We inspect road bridges and car parks, and build most of our own field equipment. Mapping corrosion under a deck now takes a lift and a crew, so we want a tethered robot that crawls along the underside and takes the readings.

1. It measures half-cell potential along parallel lanes with our stock copper sulphate electrode (15 mm diameter, 54 mm long, 6 mm nose). Wet contact must hold in both directions of travel.
2. It stays on bare, formed concrete with nothing fixed to the structure. The whole tether may hang from it (15 m, 100 g/m, 15 N). We want at least 1.5 times the hold that just stops it peeling off.
3. It crosses formwork steps of 3 mm.
4. It travels at 0.15 m/s or more, and turns on the spot.
5. In any working position it fits within 500 mm length, 400 mm width and 320 mm below the concrete, because of hatches and hung pipes.
6. One person lifts it overhead: 2.6 kg at most without tether.
7. It uses our base station and tether: 8.5 mm sheath, 48 V nominal, 25 A breaker, data pair, stop loop, reinforcement lead, and water at 0.3 bar.
8. It carries our wireless camera (47.8 x 37.8 x 30 mm, 12 V), looking back along the lane, and is easy to spot from the ground.
9. A stop command halts travel but never drops the robot. If it leaves the concrete, anything spinning fast is at rest within 2 s. A safety line with a 4 mm link must hold a 1 m fall into a 2 N/mm cord.
10. The worn contact piece is changed on site with one hand tool.
11. Work is outdoors in dry weather, on damp, dusty concrete.
12. We need 20 a year. It is a mid-priced professional tool: cost matters, but less than reliability.

Our workshop does small machining and printing. It can't make fibre laminates, has no balancing machine, and can pay for very few moulds.

The designer's answer:

**What holds it up**

Concrete rules out magnets, and nothing may be fixed to it, so air has to do the work. A sealed suction chamber needs little power, but its lip leaks at every 3 mm step, just when the robot needs its grip. I choose an open impeller that spins the air between itself and the concrete. The low pressure in that vortex needs no seal.

A solid vortex of radius 120 mm at 9,000 rpm (942 rad/s) pulls πρω²R⁴/4 = 174 N. If the air turns at 87% of the impeller's speed, about 130 N remain. That is an estimate to be tested.

The load wants to peel the tail off, about the front casters. I measure y from the plate's rear edge. The casters touch at y = 370, the impeller sits at 216, and the tether hangs at about 59. I allow 2.3 kg for the robot, with its mass centre 200 mm behind the casters' contact. The electrode pushes off with about 4 N at y = -8. The pull needed is (23 x 200 + 15 x 311 + 4 x 378) / 154 = 70 N, so the margin is 1.9. The worst case is tipping sideways over the right tyres, with the casters swung across: (23 x 97 + 15 x 213 + 4 x 164) / 80 = 76 N, a margin of 1.7. Pull goes with the fourth power of radius: at 100 mm it would be 63 N, and the robot would fall.

With 130 N of pull and the tether hanging, the tyres carry (130 x 154 - 10,780) / 298 = 31 N and the casters about 57 N.

The impeller is a shallow cup with twelve radial vanes, milled from 7075 aluminium. At its rim speed of 113 m/s a plain rim's hoop stress is ρv² = 36 MPa. The vanes add to that, so the whole cup has to be worked out before release. Vanes, rim and bore are cut in one set-up so that it runs true. It still has to be balanced with its hub to G6.3, and we must buy that in. I estimate the running torque at 0.8 N m, still to be measured, against 0.9 rated for the 48 V outrunner, which drives it directly. The motor stands on a turned aluminium cup under the plate. A central screw seats the hub on the shaft's end and carries the pull, and two set screws on flats drive it.

A printed nylon cover surrounds the rim with 2.5 mm of play and stands 6 mm off the concrete. I allow 1.5 mm of sag under suction, which leaves 1.5 mm over a 3 mm step.

**A plate that must not bow into the concrete**

Everything hangs on one flat plate, 400 by 344 mm, tapered to 172 at the nose. Fibre laminate is out. In 3 mm aluminium it would weigh nearly 0.8 kg, and in phenolic laminate about half that. Phenolic is floppy, though. At 8 GPa, even the full width gives 130 x 298³ / (48 x 8,000 x 774) = 12 mm of sag, more than the gap. Two aluminium angles, 15 x 10 x 1, run from the wheel drives to the casters. They add 77 N m² of bending stiffness to the plate's 6 and bring the sag to about 1 mm, for 20 g each.

**Driving and turning**

Turning on the spot suggests one drive on each side. Four motors would add mass and wiring, so one gearmotor turns a 16-tooth pinion between two 48-tooth wheel gears. The gearmotor gives 0.27 N m at 180 rpm. After 3:1 and losses that is about 0.7 N m at 60 rpm, or 25 N a side at the 28 mm tyre radius, and 0.176 m/s.

The motor lies on the concrete side, above the slot in the plate that lets it through, and clears the concrete by 5 mm. The seats for the motor and the wheel axles share one milled carrier, so the gears' centres hold. Each wheel has two sealed ball bearings on a fixed stainless axle. The casters swivel freely, so the tyres alone take the impeller's 0.8 N m reaction: 0.8 / 0.266 = 3 N, forward on one side and back on the other.

**The 3 mm step**

The casters carry most of the load and meet the step first. A single 24 mm wheel needs a push of tan(41°) = 0.88 times its load, or 50 N. The tyres only press with 31 N. Much larger wheels would need windows in the nose, where the plate is narrow.

Instead, each caster has a trailing wheel and two helper wheels on a sprung arm. The helpers give way by 3 mm and take up load as they rise, and carry most of it while the trailing wheel follows. I estimate a push of 14 N, which asks a tyre friction of about 0.45. On the left, where the tether hangs, it is nearer 0.6.

**Keeping the electrode wet and in contact**

A rigid electrode would lose contact over every hollow. A sponge wheel, 34 mm across, trails its swivel by 18 mm at the tail. It slides 6 mm in and 5 mm out under a spring of 0.2 N/mm, which presses with 2.0 to 4.3 N, less the caster's own small weight. The bronze guide is 25 mm long, longer than the trail, so the slide stays free while the wheel rolls. If the wheel jams and drags, friction in the guide can take most of the spring's force.

Water passes the reference electrode in a flow cell, then runs through the hollow swivel axle and one fork arm into the wheel. A rotary union on the axle lets the caster swing all round, so it also trails in reverse. From the feed valve to the wheel, the water touches no bare metal, which would add a voltage of its own. One screw frees the wheel's axle for a new sponge.

**Seeing it, lifting it, catching it**

A pink foam ball of 130 mm is visible from any side and holds the camera in a pocket that opens to the rear. Four PVC tubes carry it. Two printed arches along the tapered edges serve as guards and handles and hold the front tubes. The tether is clamped to the left rear tube, so its weight stays off the plugs.

The arches aren't meant for a fall. With robot and tether at 38 N, the cord peaks at 38 + √(38² + 2 x 2,000 x 38) = 430 N. The 4 mm link therefore goes through a 6 mm eye in the plate, where it bears with 430 / (4 x 3) = 36 MPa. Until the plate hangs edge up, the cord also bends it; that must be worked out, and may call for a metal doubler.

**Power and stopping**

The impeller takes 48 V directly through a 25 A fuse. A 60 W converter makes 12 V for the wheels, camera and control board. Ribs on the impeller's back draw air in through the motor housing's lid, past the controller's fins and through the motor. The motor's leads run down an open duct that passes their plug. Most other leads run in the open, where they are easy to change.

The stop loop drops a relay on each driver board, which shorts that wheel motor. Suction stays on. Three distance switches look through the plate in a triangle, so one joint or hole can't blind all of them. When none sees concrete within 50 mm, the controller brakes the impeller. Its inertia is about 0.0014 kg m², so it stops in 0.0014 x 942 / 1.1 = 1.2 s, or sooner with air drag. That needs the supply, since the brake feeds its current back to the battery. If lost power drops the robot, a brake resistor must take it, and the model has none yet.

**Making and servicing twenty a year**

Only tyres and ball earn a mould. Complex covers and brackets are sintered nylon, and the fork and flow cell are watertight resin. Axles, bushes and gear blanks are turned, and the plate is routed.

Spars, casters, sensors and cover go onto the plate first, then the motor and converter. The cross member, tubes, arches and ball collar follow as one cage. Wheel drives, impeller, control and driver boards and the reference electrode go in last, so each can be changed with the cage in place. A wheel drive drops out after five screws. The impeller's motor needs the cage off, by ten screws.

**Check against the brief**

1. Contact: the wheel trails both ways under its spring, but wetting, readings and keeping to parallel lanes are to be tested. The stock electrode fits only once the last 1 mm of its nose is tapered, so that it doesn't shave its O-ring. The buyer has yet to agree to that change.
2. Hold: 1.7 at worst by calculation, against 1.5; to be tested with a pull gauge.
3. Steps: to be tested. With poor friction the robot yaws and takes the step one caster at a time.
4. Speed: met, 0.176 m/s at the rated point, against 0.15. Turning on the spot is to be tested on rough concrete.
5. Size: met, about 449 x 344 x 284 mm with the casters swung outward, against 500 x 400 x 320.
6. Mass: to be weighed. The pieces add up to about 2.3 kg, as allowed in the sums, against 2.6.
7. Supply: met in running, 920 W or about 19 A, against 25. A peak of 26 A for two seconds is to be tried on the breaker. The data pair, stop loop and reinforcement lead are wired. Water at 0.3 bar rises only 3 m, so the buyer must say whether that is at the base station; higher decks would then need more pressure.
8. Camera: met; it fits the 48 x 38 mm pocket, runs on the converter's 12 V and looks back, 8° to the right. Visibility from the ground is to be tried on site.
9. Stopping: the stop loop halts the wheels and leaves suction on. Off the concrete, the impeller stops in 1.2 s by calculation, against 2, while the supply lasts, to be tested. With the supply lost, that need is missed until a brake resistor is fitted. The line's eye is also to be proved by a drop.
10. Contact piece: met, one screw and a 2 mm hex key.
11. Damp and dust: to be tested over a season. The wheel bearings are sealed, but the impeller's motor breathes dusty air, and the driver and inlet boards lie open. The boards need a protective coating and the motor's air a filter.
12. Cost: not costed; a batch of twenty must be priced first.

Two more weak spots remain. The impeller's mouth has no guard, and fingers need one: that need is missed. The vanes end 1.5 mm short of the cover's face, too little for bars across a 245 mm mouth, so hands must stay clear until it stops. Before release, room must be made for a fixed guard that keeps fingers out, and the pull measured with it in place must still reach 1.5 x 76 = 114 N at no more than the motor's rated 0.9 N m. The 3 mm step must be tried with it too, since less pull means less grip. On a wall, nose down, the tyres carry at most 130 x 154 / 298 = 67 N. At a friction of 0.6 that barely matches the 38 N of robot and tether, so I don't rate it for walls.

design.py (build123d, millimetres) builds the pieces and their assembly, and ends with product, the parts list, where each made piece names the folder of its shop programs. Its other words: bodies: what moves as one, the first standing still; joins: how the copies of a body hold; joints: a tree, each at 0 in the pose drawn; holds_by: the pair that keeps a setting, or hand, or load; stops: copies that meet at the end of a range; couples: gears, screws, belts and cables; springs: their two ends; cables: drawn only; order: each copy with the way it comes from, and how far; show: about six seconds of the product at work; stands: false if it is held, hung or bolted down; carries: the load of its use; yearly: how many are made in a year; spec: the ratings, loads, sizes and flows of such a product; drives: what moves each axis; tools: tool points with their payload. Part 1 of 3:

FILE: design.py
"""C2D2: a tethered vortex robot that maps corrosion under concrete decks. It hangs from the ceiling, wheels up and ball down."""
from math import acos, asin, atan2, cos, degrees, pi, radians, sin, sqrt, tan

from build123d import *


# Chassis: x across, y from the rear edge to the nose, z from the plate's middle toward the concrete.
HANG = 380  # the plate's middle above the floor
PLATE_L, PLATE_W, PLATE_T, NOSE_W, TAPER_Y, CORNER_R = 400, 344, 3, 172, 152, 10
FACE = PLATE_T / 2
TAPER = degrees(atan2((PLATE_W - NOSE_W) / 2, PLATE_L - TAPER_Y))
WINDOW_L, WINDOW_R, WINDOW_PLAY = 124, 6, 0.2
SLOT_X, SLOT_W = 37, 21  # lets the gearmotor through
NOTCH_R = 43
SAFETY_EYE_D, SAFETY_EYE_SW = 6, (40, 13)  # under the left arch, for the safety line's 4 mm quick link
M3_HOLE, M2_HOLE, INSERT_HOLE, INSERT_DEEP, PILOT = 3.4, 2.4, 4, 6, 2.3
SPAR_H, SPAR_W, SPAR_T, SPAR_LINE, SPAR_HOLES, SPAR_END, SPAR_SPLAY = 15, 10, 1, 5.5, 300, 6, 8

# Wheel drives
DRIVE_Y, AXLE_Z, WHEELBASE, WHEEL_X = 72, 1, 58, 121
WHEEL_R, WHEEL_W, TREAD_R, RIM_R, DISH_R = 28, 24, 26, 23.5, 19.5
CEILING = AXLE_Z + WHEEL_R
STUDS, STUD_ROWS, DISH_RIBS = 24, (3.5, 9, 14.5, 20), 8
RIM_GAP = 1  # rim and tyre stand back from the pinion's teeth
MODULE, PINION_TEETH, GEAR_TEETH, SHIFT, BACKLASH, GEAR_W = 1, 16, 48, 0.3, 0.1, 8
MESH = MODULE * (PINION_TEETH + GEAR_TEETH) / 2
MESH_ANGLE = degrees(acos(WHEELBASE / 2 / MESH))
PINION_Z = AXLE_Z + MESH * sin(radians(MESH_ANGLE))
PINION_HUB_D, PINION_HUB_L, MOTOR_SHAFT_D = 13, 5, 4
GEAR_RECESS_D, GEAR_WEB, GEAR_SCREW_R, HUB_D = 39, 3, 13, 16
BEARING_BORE, BEARING_D, BEARING_W = 5, 11, 5  # 685
GLUE_SEAT_D, PRESS_SEAT_D = BEARING_D + 0.08, BEARING_D - 0.04  # in the printed hubs, and in the turned one
HUB_ENDS = (-5, 22)
WEB, INNER_X, OUTER_X = 5, 107.5, 148  # the carriers' faces that look at the wheels
CARRIER_W, BAR_H, INNER_H, INNER_L, OUTER_L, INNER_TOP, WEB_TOP, LUG_W = 14, 7, 5, 86, 92, 9, 6, 10
CARRIER_SCREW_X, INNER_SCREWS, OUTER_SCREWS = 9.7, (-26, 26), (-38, 0, 38)
BAR_W, BAR_SINK_D, BAR_SINK = 8.6, 6, 3.2
BAR_POCKET_X, BAR_POCKET_L, BAR_POCKET_W, BAR_POCKET = 19, 29, 6, 5.5  # in clamp bar and outer carrier, against the plate
MOTOR_LUG_W, MOTOR_PILOT_D, MOTOR_SCREW_R, MOTOR_SINK_D, MOTOR_SINK = 23, 8, 7.5, 4.3, 2.2
GEARMOTOR_D, GEARMOTOR_L = 19, 63
STUB_D, AXLE_COLLAR_D, CLIP_D, CLIP_T = 4, 6.5, 3.2, 0.6

# Suction unit
FAN_Y, FAN_R, FAN_Z, FAN_H, FAN_FLOOR, FAN_RIM = 216, 120, 8, 13.5, 0.8, 1
VANES, VANE_T, VANE_TOE_R, VANE_R, VANE_CORNER = 12, 1, 40, 66, 5
BLOWER_R, BLOWER_T, BLOWER_H = (18, 60), 1.2, 2.5
COVER_R, COVER_BORE_R, COVER_WALL, COVER_GAP, COVER_SCREW_R, COVER_SCREWS = 128, 122.5, 1.8, 6, 127.5, range(30, 360, 60)
HOLDER_FLANGE_D, HOLDER_FLANGE_T, HOLDER_D, HOLDER_BORE, HOLDER_H, HOLDER_FLOOR = 52, 3, 35, 31, 20.5, 3
HOLDER_PILOT_D, HOLDER_PILOT_L, HOLDER_SCREW_R, HOLDER_EYE, KEY_HOLE = 34, 2, 22, 12, 8
HOLDER_SCREWS, AIR_HOLE, AIR_HOLE_R, AIR_HOLES = (30, 150, 270), 7, 11.5, (0, 90, 180, 270)
FAN_MOTOR_D, FAN_MOTOR_L, FAN_MOTOR_SCREW_R, FAN_SHAFT_D, FAN_SHAFT_L, FAN_SHAFT_TAP = 46, 40, 12.5, 6, 18, 6.5
FAN_HUB_D, FAN_HUB_L, FAN_FLANGE_D, FAN_FLANGE_T, FAN_SPIGOT_D, SET_SCREW_Z = 13, 25, 24, 5, 9.98, -13
FAN_BOSS_D, FAN_BOSS_T, FAN_BORE, FAN_SCREW_R, FAN_SCREWS = 30, 3, 10, 9, (45, 135, 225, 315)
FAN_MOTOR_Z = -FACE - HOLDER_H
FAN_HUB_BORE_L = FAN_MOTOR_Z + FAN_SHAFT_L - FAN_Z + FAN_HUB_L  # its floor seats on the shaft's end

# Housing of the impeller motor and its controller
HOUSING_R, HOUSING_Z, HOUSING_GAP, LID_H, WALL = 31, -67, 0.3, 11, 1.4
TROUGH_Y, TROUGH_W, TROUGH_L, TROUGH_H, TROUGH_SCREW_X = -12, 26, 123, 10, 113
TROUGH_WAYS, WAY_W = {"switch": (59, -1), "minus": (66, -1), "plus": (73, -1), "signal": (62, 1)}, 4.4  # along the trough, in its rear (-1) or front wall
ESC_X, ESC_L, ESC_W, ESC_H, ESC_BODY = 81, 52, 20, 14, 9  # the controller's middle and its sizes
MOTOR_PLUG_L, MOTOR_PLUG_W, MOTOR_PLUG_T, MOTOR_PLUG_NOSE, MOTOR_LEAD_PITCH, MOTOR_LEAD_BEND = 14, 20, 8, 6, 4, 10
HOUSING_LEGS, LID_POSTS, LEG_R, LEG_D, LEG_L, BELL_ROOM_R = (30, 150, 270), (90, 210), 30, 7.2, 9, 24.5
DUCT_X, DUCT_AT, DUCT_ANGLE = 35.5, -27, 28  # the duct is 23 by 9.8 clear, and passes the motor's plug

# Cross member and electrode caster
MEMBER_W, MEMBER_FOOT_L, MEMBER_FOOT_T, DECK_W, DECK_L, DECK_Z, DECK_T = 196, 27, 7, 102, 46, -27, 7
MEMBER_SCREWS, MEMBER_LIP, MEMBER_BLEND = ((57, 8), (47, 40), (94, 22)), 4, 3
SWIVEL_Y, TRAIL, SLIDE_IN, SLIDE_OUT = 10, 18, 6, 5
BOSS_D, BOSS_Z = 17, -45
SPONGE_D, SPONGE_W, CORE_D, CORE_W, CORE_FLANGE_D = 34, 20, 22, 23, 26
SPONGE_Z = CEILING - SPONGE_D / 2
FORK_IN, FORK_LEFT, FORK_OUT, FORK_R, FORK_TOP, FORK_Z, CHANNEL_Z, CHANNEL_D, CHANNEL_LID_T = 12.5, 16, 18, 6, -6, -14, -8.5, 2.2, 1.5
TAB_T, TAB_SCREW_Z, GLAND_X, GLAND_D, GLAND_W = 2.5, -9.5, 14.1, 7.4, 2
SWIVEL_D, SWIVEL_BORE, SPIGOT_D, SPIGOT_L, SEAT_D, SEAT_T = 8, 3, 6, 4, 14, 2
SPRING_D, SPRING_WIRE, SPRING_L, SPRING_FREE, SPRING_COILS = 11.6, 0.7, 17, 32, 8  # 2 to 4 N
BUSH_D, BUSH_FLANGE_D, BUSH_FLANGE_T, BUSH_L, BUSH_BORE = 11, 13.5, 1.5, 14, 8.1
BUSH_NOSE_D, BUSH_NOSE_L = 9.7, SPRING_L - SLIDE_IN  # inside the spring
BUSH_Z = FORK_Z - SEAT_T - SPRING_L
STOP_D, STOP_H, STOP_BOSS_R = 14, 8, 10
STOP_Z = BUSH_Z - BUSH_L - SLIDE_OUT - STOP_H
TUBE_D, TUBE_BORE, FEED_D, FEED_BORE, BARB_L, BARB_BORE = 5, 3, 3, 2, 8, 1.6  # tube 5 x 3 on board, 3 x 2 in the tether
UNION_D, UNION_COLLAR, UNION_L, UNION_STUD_D, UNION_STUD_L, UNION_TAP = 8, 3, 7, 5, 4.5, 6.5
SEAL_D, SEAL_W, CHAMBER_D, WET_HOLES, WET_HOLE_D, WET_GROOVE_W = 9, 2, 7, 6, 2, 8
PROBE_D, PROBE_L, PROBE_NOSE_D, PROBE_NOSE_L, PROBE_Y, PROBE_RISE = 15, 54, 6, 9, 36, 9
CELL_X, CELL_D, CELL_H, CELL_SCREWS, CELL_WAY_X, SADDLE_X = 41, 16, 33, (-11.5, -18.5), 1.2, 12
CELL_GLAND_D, LEAD_IN_L, LEAD_IN_ANGLE, LEAD_IN_ROUND = 8.4, 1, 20, 0.3  # for an O-ring 6 x 1.5, with a lead-in to ISO 3601-2
LEAD_IN_RISE = LEAD_IN_L * tan(radians(LEAD_IN_ANGLE))
VALVE_AT, VALVE_W, VALVE_H, DECK_FLOOR = (-31, 19), 16, 26, 2.5
DECK_FACE = DECK_Z - DECK_T

# Arches, along the tapered edges: s toward the nose, w inward
ARCH_S, ARCH_W, ARCH_H, ARCH_LEDGE, ARCH_WALL = (-4, 130), (3, 23), 62, 30, 1.8
ARCH_TOP, ARCH_OPENING, ARCH_OPENING_H = (12, 110), (21, 105), 52
ARCH_SCREWS, ARCH_PEGS, PEG_D = ((6, 13), (117, 8.5)), ((16, 13), (125.5, 8.5)), 3.8
ARCH_SINK = 2
POD_S, POD_EARS, POD_EAR_T, POD_L, POD_W, POD_H = 62, 15, 3, 21, 16, 30
LEVER_PIVOT, LEVER_THROW, LEVER_STEM_D, LEVER_STEM_L, LEVER_CAP_AT, LEVER_CAP_L = 3, 12, 2.5, 8, 3, 14

# Ball and its mast
BALL_R, BALL = 65, Vector(0, 186, -190)
POCKET_W, POCKET_H, POCKET_Z, POCKET_Y, AERIAL_Y, CAMERA_L, CAMERA_TURN = 50, 40, -3, -20, 46, 30, 8
COLLAR_T, COLLAR_RIM_Z, COLLAR_RIM_R, CROWN_R, CROWN_Z = 1.7, 38, 58, 17, 74
STRUT_D, STRUT_WALL, STRUT_START, STRUT_END, STRUT_SPIGOT_L = 13, 1.5, 9, 75, 17
SOCKET_D, SOCKET_L, SOCKET_FLATS, FOOT_BOLT, HEAD_BOLT = 18, 30, 20, 24, 9
REAR_FOOT, FRONT_FOOT_SW = Vector(87, 13, 0), (119, 23)
SLEEVE_AT, SLEEVE_L, SLEEVE_D, CLAMP_AT, TETHER_D, TETHER_OFF, TETHER_BITE, STRAP_T = 112, 28, 22, 62, 8.5, 15, 0.3, 7
CORE_LEAD_D, SIGNAL_LEAD_D, BUNDLE_D, SHEATH_END = 2.4, 2.8, 6.5, 9  # in the tether: two thin-walled cores of 2 mm2, six signal cores in one screen, and all with the water tube
PLUG_R, PLUG_GRAMS = 10, 18  # the base station's end of the tether

# Converter and boards
CONVERTER_Y, CONVERTER_L, CONVERTER_W, SHEET_T, BEND_R, RISER, POST_L = 139, 140, 76, 1, 1, 18, 32
CONVERTER_POSTS, MODULE_SCREWS, TERMINAL_W, TRAY_WINDOW = (112, 46), (92, 30), 36, (76, 52)
VENT_D, VENT_PITCH, VENT_COLUMNS, VENT_ROW = 4.5, 8.5, 15, 8
HOOD_H = POST_L + 2 * SHEET_T
TRAY_Z = -FACE - RISER
BOARD_T = 1.6
INLET, INLET_HOLES, INLET_OFF = (62, 32), 6 * VENT_PITCH, 6
DRIVER, DRIVER_HOLES, DRIVER_X, DRIVER_Y = (44, 26), 36, 87, 134
CONTROL, CONTROL_HOLES, CONTROL_Y, CONTROL_RISE, CONTROL_ROOM = (58, 32), (52, 26), 282, 6, 4.6

INLET_PLUGS = {"tether": (-14, 4), "suction": (14, 4), "converter": (22, -10)}
DRIVER_PLUGS = {"motor": (0, 9.5), "control": (-1.5, -9.5), "supply": (12, -9.5)}
CONTROL_PLUGS = {"left": (-16, 12.2), "supply": (-5.5, 12.2), "right": (5, 12.2), "tail": (17.4, 12.2),
                 "tether": (-17, -12.2), "electrode": (-7.2, -12.2), "nose": (0.7, -12.2), "receiver": (9.2, -12.2), "suction": (18.3, -12.2)}

# Surface sensors
# They look through the plate at the concrete, 27.5 away, and switch at 50. They stand in a triangle, so that no straight joint or single hole takes it from all three.
SENSORS = ((0, 362, 90), (22, 70, 180), (-22, 70, 0))  # x, y, and the way to the screw
SENSOR_D, SENSOR_W, SENSOR_H, SENSOR_EAR, SENSOR_EAR_T = 8, 11, 6, 10, 3

# Front casters
# Each runs on its trailing wheel. Two helper wheels, one on each side of the hub, just touch the concrete ahead of it, on a sprung arm that swings back and toward the plate.
# They give way to a step and take up the load as they rise; once on it, they carry most of the load while the trailing wheel follows. That wheel stays down meanwhile, and holds the fork straight.
CASTER_X, CASTER_Y, CASTER_R, CASTER_W, CASTER_CHAMFER, CASTER_PLAY, CASTER_TRAIL = 36, 390, 12, 5, 0.8, 0.4, 20
ARM_PIVOT, ARM_LEAN, ARM_SWING, ARM_EYE_R, HELPER_Y, PIVOT_L = (9.5, 4), 20, 17, 3, 1, 35  # the swing lifts the helpers by 3
BRIDGE_R, BRIDGE_T, BRIDGE_BOSS_W, BRIDGE_BOSS_T, ANVIL_Y, ANVIL_Z = (6, 16.5), 5, 12, 9, 5, 21.5
ARM_SPRING_R, ARM_SPRING_D, ARM_SPRING_WIRE, ARM_SPRING_L, ARM_SPRING_FREE, ARM_SPRING_COILS = 11.5, 6, 0.8, 13, 14, 5  # 5 to 23 N
CASTER_HUB_D, CASTER_FORK_Z, CASTER_HUB_L, CHEEK_R = 15, 3, 12, 4
STEM_D, STEM_FLATS, STEM_FLANGE_T, STEM_L, STUD_L, STUD_PLAIN, STUD_NECK_D, STUD_NECK_L = 4, 10, 2, 17, 9.5, 1, 2.3, 1
SWIVEL_BEARING_D, SWIVEL_BEARING_W, SWIVEL_SEAT_D = 9, 4, 9.08  # a 684 at the stem's end, and a 685 at its root
PIN_D, PIN_L, PIN_HOLE, PIN_BORE = 3, 12, 2.95, 3.1

UP, DOWN, RIGHT, LEFT, AHEAD, BACK = (0, 0, 1), (0, 0, -1), (1, 0, 0), (-1, 0, 0), (0, 1, 0), (0, -1, 0)
SIDES = (1, -1)
FROM_BASE = (Align.CENTER, Align.CENTER, Align.MIN)


def polar(r, angle):
    return r * cos(radians(angle)), r * sin(radians(angle))


def grid(width, length):
    return [(i * width / 2, j * length / 2) for i in SIDES for j in SIDES]


def arch_plane(side):
    return Plane((side * PLATE_W / 2, TAPER_Y, 0), (-side * sin(radians(TAPER)), cos(radians(TAPER)), 0), UP)


def on_arch(side, s, w, z=0):
    return arch_plane(side).from_local_coords((s, side * w, z))


def strut_plane(foot, side):
    """At a strut's foot: z points at the ball's centre, x lies level, along the cross bolts."""
    foot = Vector(side * foot.X, foot.Y, foot.Z)
    way = (BALL - foot).normalized()
    level = way.cross(Vector(UP)).normalized()
    return Plane(foot, level if level.Y < 0 else -level, way)


FRONT_FOOT = on_arch(1, *FRONT_FOOT_SW)
REAR_STRUT_L, FRONT_STRUT_L = (round((BALL - foot).length - STRUT_END - STRUT_START) for foot in (REAR_FOOT, FRONT_FOOT))


def section(*points):
    """Half an outline (r, z), to be revolved about z."""
    with BuildSketch(Plane.XZ) as sketch:
        Polygon(*points, align=None)
    return sketch.sketch


def disc(d, at=(0, 0, 0), way=UP):
    with BuildSketch(Plane(at, z_dir=way)) as sketch:
        Circle(d / 2)
    return sketch.sketch


def sector(inner, outer, middle, half, z):
    with BuildSketch(Plane.XY.offset(z)) as sketch:
        Circle(outer)
        Circle(inner, mode=Mode.SUBTRACT)
        Polygon((0, 0), *(polar(2 * outer, middle + k * half) for k in (-1, 0, 1)), align=None, mode=Mode.INTERSECT)
    return sketch.sketch


def involute(teeth, shift, z):
    """A spur gear's outline at 20 degrees, with a tooth on +x."""
    pitch, pressure = MODULE * teeth / 2, radians(20)
    base, tip, root = pitch * cos(pressure), pitch + MODULE * (1 + shift), pitch - MODULE * (1.25 - shift)
    thick = (MODULE * (pi / 2 + 2 * shift * tan(pressure)) - BACKLASH) / (2 * pitch) + tan(pressure) - pressure
    half = lambda r: degrees(thick - tan(acos(min(base / r, 1))) + acos(min(base / r, 1)))
    start = max(base, root + 0.3)
    radii = [start + (tip - start) * k / 4 for k in range(5)]
    step, foot = 360 / teeth, half(start) + degrees(0.2 / root)
    spot, edges = lambda r, angle: Vector(*polar(r, angle), z), []
    for a in (k * step for k in range(teeth)):
        edges += [Edge.make_line(spot(root, a - foot), spot(start, a - half(start))), Edge.make_spline([spot(r, a - half(r)) for r in radii]),
                  Edge.make_three_point_arc(spot(tip, a - half(tip)), spot(tip, a), spot(tip, a + half(tip))),
                  Edge.make_spline([spot(r, a + half(r)) for r in radii[::-1]]), Edge.make_line(spot(start, a + half(start)), spot(root, a + foot)),
                  Edge.make_three_point_arc(spot(root, a + foot), spot(root, a + step / 2), spot(root, a + step - foot))]
    return Face(Wire(edges))


def barb(z, way, bore=TUBE_BORE):
    """The outline (r, z) of a barb for a tube of this bore, from its root at z."""
    shank, ridge, tip = (bore + 0.3) / 2, (bore + 0.8) / 2, (bore - 0.2) / 2
    return [(shank, z), (shank, z + way * (BARB_L - 3.5)), (ridge, z + way * (BARB_L - 3)), (tip, z + way * BARB_L)]


# ---------------------------------------------------------------- chassis

WINDOW_X = (INNER_X - WEB - WINDOW_PLAY, OUTER_X + WEB + WINDOW_PLAY)
HOLDER_HOLE, SENSOR_WINDOW = HOLDER_PILOT_D + 0.1, SENSOR_D + 0.2
STEM_HOLES = [(side * CASTER_X, CASTER_Y) for side in SIDES]
SPAR_SCREWS = [(side * (CASTER_X + SPAR_HOLES * sin(radians(SPAR_SPLAY))), CASTER_Y - SPAR_HOLES * cos(radians(SPAR_SPLAY))) for side in SIDES]
MEMBER_HOLES = [(side * x, y) for side in SIDES for x, y in MEMBER_SCREWS]
COVER_HOLES = [(x, FAN_Y + y) for x, y in (polar(COVER_SCREW_R, a) for a in COVER_SCREWS)]
RISER_HOLES = [(x, CONVERTER_Y + y) for x, y in grid(*CONVERTER_POSTS)] + [(side * DRIVER_X, DRIVER_Y + k * DRIVER_HOLES / 2) for side in SIDES for k in SIDES]
INNER_HOLES = [(side * (INNER_X - CARRIER_SCREW_X), DRIVE_Y + y) for side in SIDES for y in INNER_SCREWS]
OUTER_HOLES = [(side * (OUTER_X + CARRIER_SCREW_X), DRIVE_Y + y) for side in SIDES for y in OUTER_SCREWS]
HOLDER_HOLES, LEG_HOLES = ([(x, FAN_Y + y) for x, y in (polar(r, a) for a in angles)] for r, angles in ((HOLDER_SCREW_R, HOLDER_SCREWS), (LEG_R, HOUSING_LEGS)))
ARCH_HOLES, PEG_HOLES = ([tuple(on_arch(side, *sw))[:2] for side in SIDES for sw in spots] for spots in (ARCH_SCREWS, ARCH_PEGS))
SAFETY_EYE = tuple(on_arch(-1, *SAFETY_EYE_SW))[:2]
SENSOR_HOLES = [(x + polar(SENSOR_EAR, a)[0], y + polar(SENSOR_EAR, a)[1]) for x, y, a in SENSORS]
PLATE_HOLES = {PEG_D + 0.4: PEG_HOLES, M3_HOLE: MEMBER_HOLES + INNER_HOLES + OUTER_HOLES + RISER_HOLES + ARCH_HOLES + COVER_HOLES + HOLDER_HOLES + LEG_HOLES + STEM_HOLES + SPAR_SCREWS + SENSOR_HOLES}


def make_chassis_plate():
    with BuildPart() as plate:
        with BuildSketch(Plane.XY.offset(-FACE)) as outline:
            Polygon((-PLATE_W / 2, 0), (PLATE_W / 2, 0), (PLATE_W / 2, TAPER_Y), (NOSE_W / 2, PLATE_L), (-NOSE_W / 2, PLATE_L), (-PLATE_W / 2, TAPER_Y), align=None)
            fillet(outline.vertices().group_by(Axis.Y)[0], CORNER_R)
            fillet(outline.vertices().group_by(Axis.Y)[-1], 2)
            with Locations((0, SWIVEL_Y)):
                Circle(NOTCH_R, mode=Mode.SUBTRACT)
                Rectangle(2 * NOTCH_R, 2 * NOTCH_R, align=(Align.CENTER, Align.MAX), mode=Mode.SUBTRACT)
            with Locations([(side * sum(WINDOW_X) / 2, DRIVE_Y) for side in SIDES]):
                RectangleRounded(WINDOW_X[1] - WINDOW_X[0], WINDOW_L, WINDOW_R, mode=Mode.SUBTRACT)
            with Locations([(side * (SLOT_X + WHEEL_X) / 2, DRIVE_Y) for side in SIDES]):
                RectangleRounded(WHEEL_X - SLOT_X, SLOT_W, 3, mode=Mode.SUBTRACT)
            with Locations((0, FAN_Y)):
                Circle(HOLDER_HOLE / 2, mode=Mode.SUBTRACT)
            with Locations([(x, y) for x, y, _ in SENSORS]):
                Circle(SENSOR_WINDOW / 2, mode=Mode.SUBTRACT)
            with Locations(SAFETY_EYE):
                Circle(SAFETY_EYE_D / 2, mode=Mode.SUBTRACT)
            for d, spots in PLATE_HOLES.items():
                with Locations(spots):
                    Circle(d / 2, mode=Mode.SUBTRACT)
        extrude(amount=PLATE_T)
    return plate.part


def make_spar():
    """An angle from a wheel drive to a front caster; it is the same either way round."""
    with BuildPart() as spar:
        with BuildSketch(Plane.YZ):
            Rectangle(SPAR_W, SPAR_T, align=Align.MIN)
            Rectangle(SPAR_T, SPAR_H, align=Align.MIN)
        extrude(amount=SPAR_HOLES / 2 + SPAR_END, both=True)
        with Locations([(k * SPAR_HOLES / 2, SPAR_LINE, SPAR_T) for k in SIDES]):
            Hole(M3_HOLE / 2)
    return spar.part


def make_cross_member():
    """The green bridge over the electrode caster, with the rear struts' sockets. Its deck is the sensor plate."""
    leg, probe = DECK_W / 2 - NOTCH_R, (SADDLE_X - 5, PROBE_Y, DECK_FACE - PROBE_RISE)
    with BuildPart() as member:
        with BuildSketch(Plane.XZ) as bridge:
            with Locations((0, (DECK_FACE - FACE) / 2)):
                Rectangle(DECK_W, -DECK_FACE - FACE)
            fillet(bridge.vertices().group_by(Axis.Y)[0], 4)
            with Locations((0, DECK_Z / 2)):
                Rectangle(DECK_W - 2 * leg, -DECK_Z, mode=Mode.SUBTRACT)
            fillet(bridge.vertices().filter_by_position(Axis.Y, DECK_Z - 0.1, DECK_Z + 0.1), 2)
        extrude(amount=-DECK_L)
        rear = member.faces().sort_by(Axis.Y)[0].edges()
        fillet([edge for edge in rear if edge.center().Z < -FACE - 1 and (abs(edge.center().X) > NOTCH_R + 1 or edge.center().Z < DECK_Z - 1)], 1.5)
        with BuildSketch(Plane.XY.offset(-FACE)):
            with Locations([(side * (MEMBER_W / 2 + NOTCH_R + 1) / 2, MEMBER_FOOT_L / 2) for side in SIDES]):
                RectangleRounded(MEMBER_W / 2 - NOTCH_R - 1, MEMBER_FOOT_L, 3)
        extrude(amount=-MEMBER_FOOT_T)
        with BuildSketch(Plane.XZ):  # each leg flares into a lip on the inside, and blends into its foot on the outside
            with Locations((NOTCH_R - MEMBER_LIP, -FACE)):
                Rectangle(MEMBER_LIP + 1, MEMBER_LIP + 2, align=(Align.MIN, Align.MAX))
            with Locations((DECK_W / 2 - 2, 1 - FACE - MEMBER_FOOT_T)):
                Rectangle(MEMBER_BLEND + 2, MEMBER_BLEND + 1, align=(Align.MIN, Align.MAX))
            with Locations((NOTCH_R - MEMBER_LIP, -FACE - MEMBER_LIP - 2)):
                Circle(MEMBER_LIP, mode=Mode.SUBTRACT)
            with Locations((DECK_W / 2 + MEMBER_BLEND, -FACE - MEMBER_FOOT_T - MEMBER_BLEND)):
                Circle(MEMBER_BLEND, mode=Mode.SUBTRACT)
            mirror(about=Plane.YZ)
        extrude(amount=-MEMBER_FOOT_L)
        for side in SIDES:
            socket = strut_plane(REAR_FOOT, side)
            extrude(disc(SOCKET_D, socket.origin - socket.z_dir * 6, socket.z_dir), SOCKET_L + 6)
            extrude(disc(7, socket.origin + socket.z_dir * FOOT_BOLT, socket.x_dir), SOCKET_FLATS / 2, both=True)
            with Locations(socket):
                Cylinder(STRUT_D / 2 + 0.2, 4 * SOCKET_L, mode=Mode.SUBTRACT)
                with Locations((0, 0, FOOT_BOLT)):
                    Cylinder(M3_HOLE / 2, SOCKET_FLATS + 1, rotation=(0, 90, 0), mode=Mode.SUBTRACT)
        split(bisect_by=Plane.XY.offset(-FACE), keep=Keep.BOTTOM)
        with BuildSketch(Plane.XY.offset(DECK_Z)):  # pockets in the top of the deck
            with Locations((-24, DECK_L / 2)):
                RectangleRounded(26, DECK_L - 8, 3)
            with Locations((22, DECK_L / 2)):
                RectangleRounded(22, DECK_L - 8, 3)
        extrude(amount=DECK_FLOOR - DECK_T, mode=Mode.SUBTRACT)
        extrude(disc(M3_HOLE, (*VALVE_AT, DECK_FACE)), DECK_FLOOR, mode=Mode.SUBTRACT)
        with BuildSketch(Plane.XY.offset(-FACE)):  # hollow legs
            with Locations([(side * (NOTCH_R + leg / 2), 19) for side in SIDES]):
                RectangleRounded(leg - 4, 32, 1)
        extrude(amount=DECK_Z + FACE + 3, mode=Mode.SUBTRACT)
        extrude(disc(BOSS_D, (0, SWIVEL_Y, DECK_FACE), DOWN), DECK_FACE - BOSS_Z)
        extrude(disc(BUSH_D, (0, SWIVEL_Y, BOSS_Z)), DECK_Z - BOSS_Z, mode=Mode.SUBTRACT)
        extrude(disc(BUSH_FLANGE_D + 0.5, (0, SWIVEL_Y, BUSH_Z - BUSH_FLANGE_T)), 10, mode=Mode.SUBTRACT)
        with BuildSketch(Plane(probe, AHEAD, RIGHT)):  # the reference electrode's saddle
            Circle(PROBE_D / 2 + 2.5)
            Rectangle(PROBE_D + 5, PROBE_RISE + 1.5, align=(Align.CENTER, Align.MIN))
            Rectangle(8, PROBE_D / 2 + 5, align=(Align.CENTER, Align.MAX))
            with Locations((0, -0.2)):  # the set screw takes up this play, and centres the nose in its O-ring
                Circle(PROBE_D / 2 + 0.2, mode=Mode.SUBTRACT)
        extrude(amount=10)
        extrude(disc(INSERT_HOLE, (SADDLE_X, PROBE_Y, probe[2]), DOWN), PROBE_D, mode=Mode.SUBTRACT)
        for y in CELL_SCREWS:
            extrude(disc(PILOT, (CELL_X, PROBE_Y + y, DECK_FACE)), DECK_T + 2, mode=Mode.SUBTRACT)
        with Locations([(x, y, -FACE) for x, y in MEMBER_HOLES]):
            Hole(INSERT_HOLE / 2, INSERT_DEEP - 0.3)
    return member.part


def make_right_arch():
    """A guard and handle along the tapered edge; its front foot holds a strut."""
    (rear, front), (outer, inner), (left, right) = ARCH_S, ARCH_W, ARCH_OPENING
    flank, middle = Plane.XZ.offset(-outer), (outer + inner) / 2
    socket = Plane(arch_plane(1).location.inverse() * strut_plane(FRONT_FOOT, 1).location)
    with BuildPart() as arch:
        with BuildSketch(flank) as outline:
            Polygon((rear, -FACE), (rear, -ARCH_LEDGE), (ARCH_TOP[0], -ARCH_H), (ARCH_TOP[1], -ARCH_H), (front, -ARCH_LEDGE), (front, -FACE), align=None)
            fillet(outline.vertices().group_by(Axis.Y)[0], 8)
            with Locations(((left + right) / 2, 0)):
                RectangleRounded(right - left, 2 * ARCH_OPENING_H, 10, mode=Mode.SUBTRACT)
        extrude(amount=inner - outer, dir=AHEAD)
        with BuildSketch(flank.offset(-ARCH_WALL)):  # the channel between its cheeks
            with Locations(((rear + front) / 2, -ARCH_LEDGE)):
                Rectangle(front - rear + 2, ARCH_H, align=(Align.CENTER, Align.MAX))
            with Locations(((left + right) / 2, 0)):
                RectangleRounded(right - left + 2 * ARCH_WALL, 2 * (ARCH_OPENING_H + ARCH_WALL), 10 + ARCH_WALL, mode=Mode.SUBTRACT)
        extrude(amount=inner - outer - 2 * ARCH_WALL, dir=AHEAD, mode=Mode.SUBTRACT)
        with BuildSketch(Plane.XY.offset(-FACE)):  # hollow feet
            for a, b in ((rear, left), (right, front)):
                with Locations(((a + b) / 2, middle)):
                    RectangleRounded(b - a - 2 * ARCH_WALL, inner - outer - 2 * ARCH_WALL, 1)
            with Locations(*ARCH_SCREWS, *ARCH_PEGS):
                Circle(3.9, mode=Mode.SUBTRACT)
        extrude(amount=ARCH_LEDGE - FACE - 2.5, dir=DOWN, mode=Mode.SUBTRACT)
        extrude(disc(SOCKET_D, socket.origin - socket.z_dir * 6, socket.z_dir), SOCKET_L + 6)
        extrude(disc(7, socket.origin + socket.z_dir * FOOT_BOLT, socket.x_dir), SOCKET_FLATS / 2, both=True)
        with Locations(socket):
            Cylinder(STRUT_D / 2 + 0.2, 4 * SOCKET_L, mode=Mode.SUBTRACT)
            with Locations((0, 0, FOOT_BOLT)):
                Cylinder(M3_HOLE / 2, SOCKET_FLATS + 1, rotation=(0, 90, 0), mode=Mode.SUBTRACT)
        split(bisect_by=Plane.XY.offset(-FACE), keep=Keep.BOTTOM)
        for s, w in ARCH_SCREWS:
            extrude(disc(M3_HOLE, (s, w, 0), DOWN), ARCH_LEDGE + 1, mode=Mode.SUBTRACT)
            extrude(disc(5.9, (s, w, ARCH_SINK - ARCH_LEDGE), DOWN), ARCH_SINK + 1, mode=Mode.SUBTRACT)
        for s, w in ARCH_PEGS:
            revolve(section((0, -FACE), (PEG_D / 2, -FACE), (PEG_D / 2, 0.5), (PEG_D / 2 - 0.5, 1), (0, 1)).moved(Pos(s, w)), Axis((s, w, 0), UP))
        for k in SIDES:  # for the switch pod
            extrude(disc(7, (POD_S + k * POD_EARS, middle, -ARCH_H)), ARCH_H - ARCH_OPENING_H - 1)
            extrude(disc(PILOT, (POD_S + k * POD_EARS, middle, -ARCH_H)), ARCH_H - ARCH_OPENING_H - 1.5, mode=Mode.SUBTRACT)
    return arch.part


def make_left_arch():
    with BuildPart() as arch:
        add(make_right_arch())
        mirror(about=Plane.XZ, mode=Mode.REPLACE)
    return arch.part


def make_switch_pod():
    with BuildPart() as pod:
        with BuildSketch():
            RectangleRounded(POD_L, POD_W, 3)
        extrude(amount=POD_H)
        fillet(pod.edges().group_by(Axis.Z)[-1], 2)
        with BuildSketch():
            RectangleRounded(2 * POD_EARS + 9, ARCH_W[1] - ARCH_W[0], 3)
            with GridLocations(2 * POD_EARS, 0, 2, 1):
                Circle(1.6, mode=Mode.SUBTRACT)
        extrude(amount=POD_EAR_T)
        with BuildSketch():
            RectangleRounded(POD_L - 2 * WALL, POD_W - 2 * WALL, 1.5)
        extrude(amount=POD_H - 3, mode=Mode.SUBTRACT)
        extrude(disc(6.3), POD_H, mode=Mode.SUBTRACT)
        with BuildSketch(Plane.YZ):  # the way for the lead and its plug
            with Locations((0, POD_H - 18)):
                RectangleRounded(7, 5, 1.5)
        extrude(amount=-POD_L, mode=Mode.SUBTRACT)
    return pod.part


# ---------------------------------------------------------------- wheel drives

def make_outer_carrier():
    """x runs outward from the face that looks at the wheels."""
    with BuildPart() as carrier:
        with BuildSketch(Plane.YZ) as web:  # a lug for each axle
            with Locations((0, -FACE)):
                Rectangle(OUTER_L, BAR_H, align=(Align.CENTER, Align.MAX))
            with Locations([(k * WHEELBASE / 2, -FACE) for k in SIDES]):
                Rectangle(LUG_W, FACE + WEB_TOP, align=(Align.CENTER, Align.MIN))
            fillet([v for v in web.vertices() if v.Y > -FACE - 1 and abs(v.X) < OUTER_L / 2 - 1], 3.5)
        extrude(amount=WEB)
        with Locations((0, 0, -FACE)):
            Box(CARRIER_W, OUTER_L, BAR_H, align=(Align.MIN, Align.CENTER, Align.MAX))
        for k in SIDES:
            extrude(disc(STUB_D, (0, k * WHEELBASE / 2, AXLE_Z), RIGHT), WEB, mode=Mode.SUBTRACT)
        with Locations([(CARRIER_SCREW_X, y, -FACE) for y in OUTER_SCREWS]):
            Hole(1.5)
        with BuildSketch(Plane.XY.offset(-FACE)):
            with Locations([(CARRIER_SCREW_X, k * BAR_POCKET_X) for k in SIDES]):
                SlotOverall(BAR_POCKET_L, BAR_POCKET_W, rotation=90)
        extrude(amount=-BAR_POCKET, mode=Mode.SUBTRACT)
    return carrier.part


def make_inner_carrier():
    """x runs inward from the face that looks at the wheels. Its lug carries the gearmotor."""
    with BuildPart() as carrier:
        with BuildSketch(Plane.YZ) as web:
            with Locations((0, -FACE - INNER_H)):
                Rectangle(INNER_L, FACE + INNER_H + INNER_TOP, align=(Align.CENTER, Align.MIN))
            Rectangle(MOTOR_LUG_W, PINION_Z + GEARMOTOR_D / 2 - 1, align=(Align.CENTER, Align.MIN))
            fillet(web.vertices().group_by(Axis.Y)[-1], 7)
            fillet(web.vertices().filter_by_position(Axis.Y, INNER_TOP - 0.1, INNER_TOP + 0.1).filter_by_position(Axis.X, -15, 15), 4)
        extrude(amount=WEB)
        with Locations((0, 0, -FACE)):
            Box(CARRIER_W, INNER_L, INNER_H, align=(Align.MIN, Align.CENTER, Align.MAX))
        for k in SIDES:
            extrude(disc(STUB_D, (0, k * WHEELBASE / 2, AXLE_Z), RIGHT), WEB, mode=Mode.SUBTRACT)
            extrude(disc(M2_HOLE, (0, k * MOTOR_SCREW_R, PINION_Z), RIGHT), WEB, mode=Mode.SUBTRACT)
            extrude(disc(MOTOR_SINK_D, (0, k * MOTOR_SCREW_R, PINION_Z), RIGHT), MOTOR_SINK, mode=Mode.SUBTRACT)
        extrude(disc(MOTOR_PILOT_D, (0, 0, PINION_Z), RIGHT), WEB, mode=Mode.SUBTRACT)
        with Locations([(CARRIER_SCREW_X, y, -FACE) for y in INNER_SCREWS]):
            Hole(1.5)
    return carrier.part


def make_clamp_bar():
    with BuildPart() as bar:
        Box(OUTER_L, BAR_W, BAR_H, align=FROM_BASE)
        with Locations([(y, 0, BAR_H) for y in OUTER_SCREWS]):
            CounterBoreHole(M3_HOLE / 2, BAR_SINK_D / 2, BAR_SINK)
        with BuildSketch():
            with GridLocations(2 * BAR_POCKET_X, 0, 2, 1):
                SlotOverall(BAR_POCKET_L, BAR_POCKET_W)
        extrude(amount=BAR_POCKET, mode=Mode.SUBTRACT)
    return bar.part


# The axle's stations, from the gear's outer face
AXLE_SHOULDERS = (INNER_X - WHEEL_X, HUB_ENDS[0], OUTER_X - WHEEL_X - 0.2)
AXLE_ENDS = (INNER_X - WEB - WHEEL_X + 0.2, OUTER_X + WEB - WHEEL_X - 0.2)
CLIP_Z = HUB_ENDS[1] + 0.35
AXLE_STUB_D = STUB_D - 0.04  # bonded into the inner carrier; the outer one slips on


def make_wheel_axle():
    (first, last), (carrier, bearing, outer), r = AXLE_ENDS, AXLE_SHOULDERS, BEARING_BORE / 2
    with BuildPart() as axle:
        revolve(section((0, first), (AXLE_STUB_D / 2, first), (AXLE_STUB_D / 2, carrier), (AXLE_COLLAR_D / 2, carrier), (AXLE_COLLAR_D / 2, bearing), (r, bearing),
                        (r, outer - 0.3), (r - 0.3, outer), (AXLE_STUB_D / 2, outer), (AXLE_STUB_D / 2, last), (0, last)), Axis.Z)
        ends = axle.edges().filter_by(GeomType.CIRCLE).group_by(Axis.Z)
        chamfer(ends[0] + ends[-1], 0.4)
        revolve(section((CLIP_D / 2, CLIP_Z), (r, CLIP_Z), (r, CLIP_Z + CLIP_T + 0.05), (CLIP_D / 2, CLIP_Z + CLIP_T + 0.05)), Axis.Z, mode=Mode.SUBTRACT)
    return axle.part


def make_wheel_hub():
    """A yellow dish wheel, open toward its gear."""
    (first, last), seat, side = HUB_ENDS, GLUE_SEAT_D / 2, WHEEL_W - 2
    with BuildPart() as hub:
        revolve(section((seat, first), (HUB_D / 2 - 0.6, first), (HUB_D / 2 - 0.1, first + 0.5), (HUB_D / 2 - 0.1, 18), (DISH_R - 3, 18), (DISH_R - 0.5, side - WALL), (RIM_R - 1.2, side - WALL),
                        (RIM_R - 1.2, RIM_GAP), (RIM_R, RIM_GAP), (RIM_R, side), (DISH_R, side), (DISH_R, WHEEL_W), (DISH_R - 2, WHEEL_W), (DISH_R - 3.8, 18 + WALL), (HUB_D / 2 + 1, 18 + WALL), (HUB_D / 2, last), (seat, last),
                        (seat, last - BEARING_W), (seat - 0.7, last - BEARING_W), (seat - 0.7, first + BEARING_W), (seat, first + BEARING_W)), Axis.Z)
        with BuildSketch(Plane.XY.offset(18 + WALL / 2)):  # short ribs round the dish
            with PolarLocations(DISH_R - 3, DISH_RIBS):
                Rectangle(3, 1.5)
        extrude(amount=WHEEL_W - 18.5 - WALL / 2)
        with BuildSketch():  # screw bosses and their ribs
            with PolarLocations(GEAR_SCREW_R, 3):
                Circle(3)
        extrude(amount=18.5)
        with BuildSketch(Plane.XY.offset(RIM_GAP)):
            with PolarLocations(HUB_D / 2 - 1, 3):
                Rectangle(RIM_R - HUB_D / 2 + 0.4, 1.2, align=(Align.MIN, Align.CENTER))
        extrude(amount=18.5 - RIM_GAP)
        with BuildSketch():
            with PolarLocations(GEAR_SCREW_R, 3):
                Circle(PILOT / 2)
        extrude(amount=10, mode=Mode.SUBTRACT)
    return hub.part


def make_tyre():
    side = WHEEL_W - 2
    with BuildPart() as tyre:
        with BuildSketch(Plane.XZ) as carcass:
            Polygon((RIM_R + 0.05, RIM_GAP), (TREAD_R, RIM_GAP), (TREAD_R, WHEEL_W), (DISH_R + 0.05, WHEEL_W), (DISH_R + 0.05, side), (RIM_R + 0.05, side), align=None)
            fillet(carcass.vertices().group_by(Axis.X)[-1].sort_by(Axis.Y)[-1], 2.4)
        revolve(axis=Axis.Z)
        with Locations([Plane((*polar(TREAD_R - 0.4, a), z), z_dir=(*polar(1, a), 0)) for z in STUD_ROWS for a in range(0, 360, 360 // STUDS)]):
            Cone(1.4, 0.7, WHEEL_R - TREAD_R + 0.4, align=FROM_BASE)
    return tyre.part


def make_wheel_gear():
    with BuildPart() as gear:
        extrude(involute(GEAR_TEETH, -SHIFT, -GEAR_W), GEAR_W, dir=UP)
        extrude(disc(GEAR_RECESS_D, (0, 0, -GEAR_W)), GEAR_W - GEAR_WEB, mode=Mode.SUBTRACT)
        Hole(HUB_D / 2)
        with PolarLocations(GEAR_SCREW_R, 3):
            Hole(1.6)
    return gear.part


def make_pinion():
    with BuildPart() as pinion:
        extrude(involute(PINION_TEETH, SHIFT, -GEAR_W), GEAR_W, dir=UP)
        extrude(disc(PINION_HUB_D, (0, 0, -GEAR_W), DOWN), PINION_HUB_L)
        Hole(MOTOR_SHAFT_D / 2)
        extrude(disc(3, (0, 0, -GEAR_W - PINION_HUB_L / 2), RIGHT), PINION_HUB_D, mode=Mode.SUBTRACT)  # M3
    return pinion.part


# ---------------------------------------------------------------- suction unit

def make_impeller():
    """A shallow cup with radial vanes, open toward the concrete. The ribs on its back draw air through the motor and over its controller."""
    rim, boss, (start, end) = FAN_R - FAN_RIM, FAN_BOSS_D / 2, BLOWER_R
    with BuildPart() as impeller:
        revolve(section((FAN_BORE / 2, 0), (FAN_R, 0), (FAN_R, FAN_H), (rim, FAN_H), (rim, FAN_FLOOR), (boss, FAN_FLOOR), (boss, FAN_BOSS_T), (FAN_BORE / 2, FAN_BOSS_T)), Axis.Z)
        vane = section((VANE_TOE_R, FAN_FLOOR), (VANE_TOE_R, FAN_FLOOR / 2), (FAN_R - FAN_RIM / 2, FAN_FLOOR / 2), (FAN_R - FAN_RIM / 2, FAN_H), (VANE_R, FAN_H))
        extrude([face.moved(Rot(0, 0, 360 * k / VANES)) for k in range(VANES) for face in vane.faces()], VANE_T / 2, both=True)
        # These corners are the lands for balancing, with the hub, to grade G6.3. The balancer's drill marks are left out
        fillet([edge for edge in impeller.edges().filter_by(Axis.Z) if abs(Vector(edge.center().X, edge.center().Y).length - rim) < 0.05 and edge.length > FAN_H / 2], VANE_CORNER)
        with BuildSketch():
            with PolarLocations((start + end) / 2, VANES):
                SlotOverall(end - start, BLOWER_T)
        extrude(amount=-BLOWER_H)
        with Locations([polar(FAN_SCREW_R, a) for a in FAN_SCREWS]):
            Hole(M3_HOLE / 2)
    return impeller.part


def make_impeller_cover():
    """Shrouds the impeller's rim. Its flat face stands off the concrete, behind a bevel that rides over ridges."""
    top, outer = CEILING - COVER_GAP - FACE, COVER_BORE_R + COVER_WALL
    with BuildPart() as cover:
        revolve(section((COVER_BORE_R, 0), (outer, 0), (outer, top - 4), (COVER_R, top - 4), (COVER_R, top - 2.6), (outer + 0.7, top), (COVER_BORE_R, top)), Axis.Z)
        with BuildSketch():
            with Locations([polar(COVER_SCREW_R, a) for a in COVER_SCREWS]):
                Circle(4)
        extrude(amount=INSERT_DEEP + 1.5)
        with BuildSketch():
            with Locations([polar(COVER_SCREW_R, a) for a in COVER_SCREWS]):
                Circle(INSERT_HOLE / 2)
        extrude(amount=INSERT_DEEP, mode=Mode.SUBTRACT)
    return cover.part


def make_impeller_holder():
    """z = 0 bears on the plate; the motor stands on the closed end, with its vents over the air holes."""
    bore, body, flange, pilot = HOLDER_BORE / 2, HOLDER_D / 2, HOLDER_FLANGE_D / 2, HOLDER_PILOT_D / 2
    with BuildPart() as holder:
        revolve(section((bore, HOLDER_PILOT_L), (pilot - 0.4, HOLDER_PILOT_L), (pilot, HOLDER_PILOT_L - 0.4), (pilot, 0), (flange, 0), (flange, -HOLDER_FLANGE_T), (body, -HOLDER_FLANGE_T),
                        (body, 0.5 - HOLDER_H), (body - 0.5, -HOLDER_H), (HOLDER_EYE / 2, -HOLDER_H), (HOLDER_EYE / 2, HOLDER_FLOOR - HOLDER_H), (bore, HOLDER_FLOOR - HOLDER_H)), Axis.Z)
        with Locations([polar(HOLDER_SCREW_R, a) for a in HOLDER_SCREWS]):
            Hole(1.5)  # M3
        with Locations([polar(FAN_MOTOR_SCREW_R, a) for a in FAN_SCREWS]):
            Hole(M3_HOLE / 2)
        with Locations([polar(AIR_HOLE_R, a) for a in AIR_HOLES]):
            Hole(AIR_HOLE / 2)
        extrude(disc(KEY_HOLE, (0, 0, SET_SCREW_Z + FACE), RIGHT), HOLDER_D, both=True, mode=Mode.SUBTRACT)
    return holder.part

def make_impeller_hub():
    """z = 0 bears on the impeller. A screw through the middle draws the bore's floor onto the shaft's end, and carries the pull; two set screws on the flats drive."""
    body, flange, spigot, bore, floor = FAN_HUB_D / 2, FAN_FLANGE_D / 2, FAN_SPIGOT_D / 2, FAN_SHAFT_D / 2, FAN_HUB_BORE_L - FAN_HUB_L
    with BuildPart() as hub:
        revolve(section((bore + 0.3, -FAN_HUB_L), (body - 0.5, -FAN_HUB_L), (body, 0.5 - FAN_HUB_L), (body, -FAN_FLANGE_T), (flange, -FAN_FLANGE_T), (flange, 0), (spigot, 0),
                        (spigot, FAN_BOSS_T - 0.4), (spigot - 0.4, FAN_BOSS_T), (M3_HOLE / 2, FAN_BOSS_T), (M3_HOLE / 2, floor), (bore, floor), (bore, 0.3 - FAN_HUB_L)), Axis.Z)
        for a in FAN_SCREWS:
            extrude(disc(3, (*polar(FAN_SCREW_R, a), 0), DOWN), FAN_FLANGE_T, mode=Mode.SUBTRACT)  # M3
        extrude(disc(4, (0, 0, SET_SCREW_Z - FAN_Z), RIGHT), FAN_HUB_D, both=True, mode=Mode.SUBTRACT)  # 2 x M4
    return hub.part


LID_SCREWS = [polar(LEG_R, a) for a in LID_POSTS] + [(TROUGH_SCREW_X, TROUGH_Y)]


def trough(inset, z, height, radius):
    """The cross section of the controller's trough, rounded on the side away from z."""
    with BuildSketch(Plane.YZ) as sketch:
        with Locations((TROUGH_Y, z + height / 2)):
            Rectangle(TROUGH_W - 2 * inset, abs(height))
        fillet(sketch.vertices().group_by(Axis.Y)[-1 if height > 0 else 0], radius - inset)
    return sketch.sketch


def make_motor_housing():
    """Guards the outrunner and ducts its cooling air, and carries its controller in a trough that reaches to the right arch.

    The duct at its side is open from end to end: the motor's leads hang through it, plug and all, as the housing goes on."""
    duct = HOUSING_Z + TROUGH_H + 3
    with BuildPart() as housing:
        with BuildSketch(Plane.XY.offset(HOUSING_Z)):
            Circle(HOUSING_R)
            with Locations((0, TROUGH_Y)):
                RectangleRounded(DUCT_X + WALL, TROUGH_W, 1 + WALL, align=(Align.MIN, Align.CENTER))
        extrude(amount=-FACE - HOUSING_GAP - HOUSING_Z)
        extrude(trough(0, HOUSING_Z, TROUGH_H, 4), TROUGH_L, dir=RIGHT)
        with BuildSketch(Plane.XY.offset(HOUSING_Z)):
            Circle(HOUSING_R - WALL)
            with Locations((0, TROUGH_Y)):
                RectangleRounded(DUCT_X, TROUGH_W - 2 * WALL, 1, align=(Align.MIN, Align.CENTER))
        extrude(amount=-HOUSING_Z, mode=Mode.SUBTRACT)
        extrude(trough(WALL, HOUSING_Z, TROUGH_H - WALL, 4), TROUGH_L - WALL, dir=RIGHT, mode=Mode.SUBTRACT)
        for a in HOUSING_LEGS:
            extrude(disc(LEG_D, (*polar(LEG_R, a), -FACE), DOWN), LEG_L)
            extrude(disc(INSERT_HOLE, (*polar(LEG_R, a), -FACE), DOWN), INSERT_DEEP, mode=Mode.SUBTRACT)
        extrude(sector(BELL_ROOM_R, BELL_ROOM_R + 1.2, DUCT_AT, DUCT_ANGLE, duct), FAN_MOTOR_Z - 12 - duct, dir=UP)  # keeps the phase leads off the bell
        for k in SIDES:
            extrude(sector(BELL_ROOM_R, HOUSING_R - WALL / 2, DUCT_AT + k * DUCT_ANGLE, 1.5, duct), FAN_MOTOR_Z - 12 - duct, dir=UP)
        for x, y in LID_SCREWS:
            extrude(disc(7, (x, y, HOUSING_Z)), TROUGH_H - 0.5)
            extrude(disc(PILOT, (x, y, HOUSING_Z)), 8.4, mode=Mode.SUBTRACT)
        for x, wall in TROUGH_WAYS.values():  # the leads are laid in with their plugs on, and the lid shuts the notches
            with BuildSketch(Plane.XZ.offset(-TROUGH_Y)):
                with Locations((x, HOUSING_Z)):
                    SlotOverall(2 * WAY_W, WAY_W, rotation=90)
            extrude(amount=-wall * TROUGH_W, mode=Mode.SUBTRACT)
    return housing.part


def make_housing_lid():
    with BuildPart() as lid:
        extrude(disc(2 * HOUSING_R, (0, 0, HOUSING_Z), DOWN), LID_H + 1)
        fillet(lid.edges().sort_by(Axis.Z)[0], 4)
        extrude(trough(0, HOUSING_Z, -LID_H, 9), TROUGH_L, dir=RIGHT)
        revolve(section((0, HOUSING_Z), (HOUSING_R - WALL, HOUSING_Z), (HOUSING_R - WALL, HOUSING_Z - LID_H + 3), (HOUSING_R - 4, HOUSING_Z - LID_H + WALL - 1), (0, HOUSING_Z - LID_H + WALL - 1)), Axis.Z, mode=Mode.SUBTRACT)
        extrude(trough(WALL, HOUSING_Z, WALL - LID_H, 9), TROUGH_L - WALL, dir=RIGHT, mode=Mode.SUBTRACT)
        for x, y in LID_SCREWS:
            extrude(disc(8.4, (x, y, HOUSING_Z), DOWN), LID_H)
            extrude(disc(3.2, (x, y, HOUSING_Z), DOWN), 2, mode=Mode.SUBTRACT)
            extrude(disc(6, (x, y, HOUSING_Z - 2), DOWN), LID_H, mode=Mode.SUBTRACT)
        with BuildSketch(Plane.XY.offset(HOUSING_Z - 6)):  # vents
            with PolarLocations(15, 12):
                SlotOverall(13, 3)
            with Locations((ESC_X - 1, TROUGH_Y)), GridLocations(6, 0, 9, 1):
                SlotOverall(13, 3, rotation=90)
        extrude(amount=-LID_H, mode=Mode.SUBTRACT)
    return lid.part


# ---------------------------------------------------------------- electrode caster

def fork_arm(x):
    with BuildSketch(Plane.YZ.offset(x)) as sketch:
        with Locations((-TRAIL, FORK_Z)):
            Rectangle(2 * FORK_R, SPONGE_Z - FORK_Z, align=(Align.CENTER, Align.MIN))
        fillet(sketch.vertices().group_by(Axis.Y)[0], 3.5)
        with Locations((-TRAIL, SPONGE_Z)):
            Circle(FORK_R)
    return sketch.sketch


def make_fork():
    """Water runs from the swivel axle through the foot, and along the right arm into the wheel's axle."""
    with BuildPart() as fork:
        with BuildSketch(Plane.XY.offset(FORK_Z)):
            SlotCenterPoint((0, -TRAIL / 4), (0, 0), SEAT_D)
        extrude(amount=FORK_TOP - FORK_Z)
        extrude(fork_arm(-FORK_LEFT), FORK_LEFT + FORK_OUT, dir=RIGHT)
        with Locations((0, -TRAIL, FORK_TOP)):
            Box(2 * FORK_IN, 2 * FORK_R, CEILING, align=FROM_BASE, mode=Mode.SUBTRACT)
        for side in SIDES:
            extrude(disc(6.8, (side * FORK_IN, -TRAIL, SPONGE_Z), (-side, 0, 0)), FORK_IN - CORE_W / 2 - 0.2)
        extrude(disc(BEARING_BORE + 0.2, (0, -TRAIL, SPONGE_Z), RIGHT), FORK_OUT, both=True, mode=Mode.SUBTRACT)
        extrude(disc(GLAND_D, (GLAND_X, -TRAIL, SPONGE_Z), RIGHT), GLAND_W / 2, both=True, mode=Mode.SUBTRACT)  # O-ring 5 x 1.5
        extrude(disc(INSERT_HOLE + 0.1, (-FORK_LEFT, -TRAIL, TAB_SCREW_Z), RIGHT), INSERT_DEEP + 0.5, mode=Mode.SUBTRACT)  # resin doesn't melt, so this insert is bonded
        extrude(disc(SPIGOT_D + 0.15, (0, 0, FORK_Z)), SPIGOT_L, mode=Mode.SUBTRACT)
        with BuildSketch(Plane.XY.offset(CHANNEL_Z)):
            with BuildLine():
                FilletPolyline((0, 1.5), (0, -TRAIL), (FORK_OUT + 1, -TRAIL), radius=4)
            trace(line_width=CHANNEL_D + 0.4)
        extrude(amount=CHANNEL_D / 2, both=True, mode=Mode.SUBTRACT)
        extrude(disc(SWIVEL_BORE + 0.4, (0, 0, FORK_Z)), CHANNEL_Z - FORK_Z, mode=Mode.SUBTRACT)
        with BuildSketch(Plane.YZ.offset(FORK_OUT)):
            SlotCenterPoint((-TRAIL, (SPONGE_Z + CHANNEL_Z) / 2 + 0.25), (-TRAIL, SPONGE_Z), CHANNEL_D)
        extrude(amount=-1.8, mode=Mode.SUBTRACT)
    return fork.part


def make_channel_cover():
    with BuildPart() as cover:
        extrude(fork_arm(0), CHANNEL_LID_T, dir=RIGHT)
    return cover.part


def make_axle_tab():
    """The electrode axle's handle. With its screw out, the axle is drawn and the wheel comes free for a new sponge."""
    with BuildPart() as tab:
        extrude(fork_arm(0), TAB_T, dir=LEFT)
        extrude(disc(BEARING_BORE + 0.15, (0, -TRAIL, SPONGE_Z), LEFT), TAB_T, mode=Mode.SUBTRACT)
        extrude(disc(M3_HOLE, (0, -TRAIL, TAB_SCREW_Z), LEFT), TAB_T, mode=Mode.SUBTRACT)
    return tab.part


SWIVEL_END = STOP_Z - 1 - FORK_Z  # from the fork's foot
UNION_DRILL, UNION_DRILL_L = 4.2, UNION_TAP + 1.5


def make_swivel_axle():
    """Hollow; the rotary union screws into its end, M5."""
    r = SWIVEL_D / 2
    with BuildPart() as axle:
        revolve(section((SWIVEL_BORE / 2, SPIGOT_L), (SPIGOT_D / 2 - 0.4, SPIGOT_L), (SPIGOT_D / 2, SPIGOT_L - 0.4), (SPIGOT_D / 2, 0), (SEAT_D / 2, 0), (SEAT_D / 2, -SEAT_T), (r, -SEAT_T),
                        (r, SWIVEL_END + 0.5), (r - 0.5, SWIVEL_END), (UNION_STUD_D / 2, SWIVEL_END), (UNION_STUD_D / 2, SWIVEL_END + UNION_TAP),
                        (UNION_DRILL / 2, SWIVEL_END + UNION_TAP), (UNION_DRILL / 2, SWIVEL_END + UNION_DRILL_L), (SWIVEL_BORE / 2, SWIVEL_END + UNION_DRILL_L + 0.35)), Axis.Z)
    return axle.part


BUSH_GLUED_D = BUSH_D - 0.3


def make_guide_bush():
    """Longer than the caster's trail, so that the slide runs freely. Its nose guides the spring and ends the stroke."""
    nose = BUSH_NOSE_D / 2
    with BuildPart() as bush:
        revolve(section((BUSH_BORE / 2, BUSH_NOSE_L), (nose - 0.3, BUSH_NOSE_L), (nose, BUSH_NOSE_L - 0.3), (nose, 0), (BUSH_FLANGE_D / 2, 0), (BUSH_FLANGE_D / 2, -BUSH_FLANGE_T), (BUSH_GLUED_D / 2, -BUSH_FLANGE_T),
                        (BUSH_GLUED_D / 2, 0.4 - BUSH_L), (BUSH_GLUED_D / 2 - 0.4, -BUSH_L), (BUSH_BORE / 2, -BUSH_L)), Axis.Z)
    return bush.part


def make_stop_collar():
    """Ends the slide's travel on the guide bush."""
    with BuildPart() as collar:
        Cylinder(STOP_D / 2, STOP_H, align=FROM_BASE)
        Box(STOP_H, STOP_BOSS_R, STOP_H, align=(Align.CENTER, Align.MAX, Align.MIN))
        fillet(collar.edges().filter_by(Axis.Z).group_by(Axis.Y)[0], 1)
        Hole(SWIVEL_D / 2 + 0.15)
        extrude(disc(INSERT_HOLE, (0, 0, STOP_H / 2), BACK), STOP_BOSS_R + 1, mode=Mode.SUBTRACT)
    return collar.part


def make_spring():
    with BuildPart() as spring:
        Cylinder(SPRING_D / 2, SPRING_L, align=FROM_BASE)
        Hole(SPRING_D / 2 - SPRING_WIRE)
    return spring.part


def make_electrode_hub():
    """Bearing seats, seal seats and a water chamber, with radial holes to the sponge, which lies between two flanges."""
    end, seat = CORE_W / 2, PRESS_SEAT_D / 2
    half = [(CHAMBER_D / 2, end - BEARING_W - SEAL_W - 0.3), (SEAL_D / 2, end - BEARING_W - SEAL_W - 0.3), (SEAL_D / 2, end - BEARING_W), (seat, end - BEARING_W), (seat, end - 0.3), (seat + 0.3, end),
            (CORE_FLANGE_D / 2 - 0.4, end), (CORE_FLANGE_D / 2, end - 0.4), (CORE_FLANGE_D / 2, SPONGE_W / 2), (CORE_D / 2, SPONGE_W / 2), (CORE_D / 2, WET_GROOVE_W / 2), (CORE_D / 2 - 1, WET_GROOVE_W / 2)]
    with BuildPart() as hub:
        revolve(section(*half, *((r, -z) for r, z in half[::-1])), Axis.Z)
        for k in range(WET_HOLES):
            extrude(disc(WET_HOLE_D, (*polar(3, 360 * k / WET_HOLES), 0), (*polar(1, 360 * k / WET_HOLES), 0)), CORE_D, mode=Mode.SUBTRACT)
    return hub.part
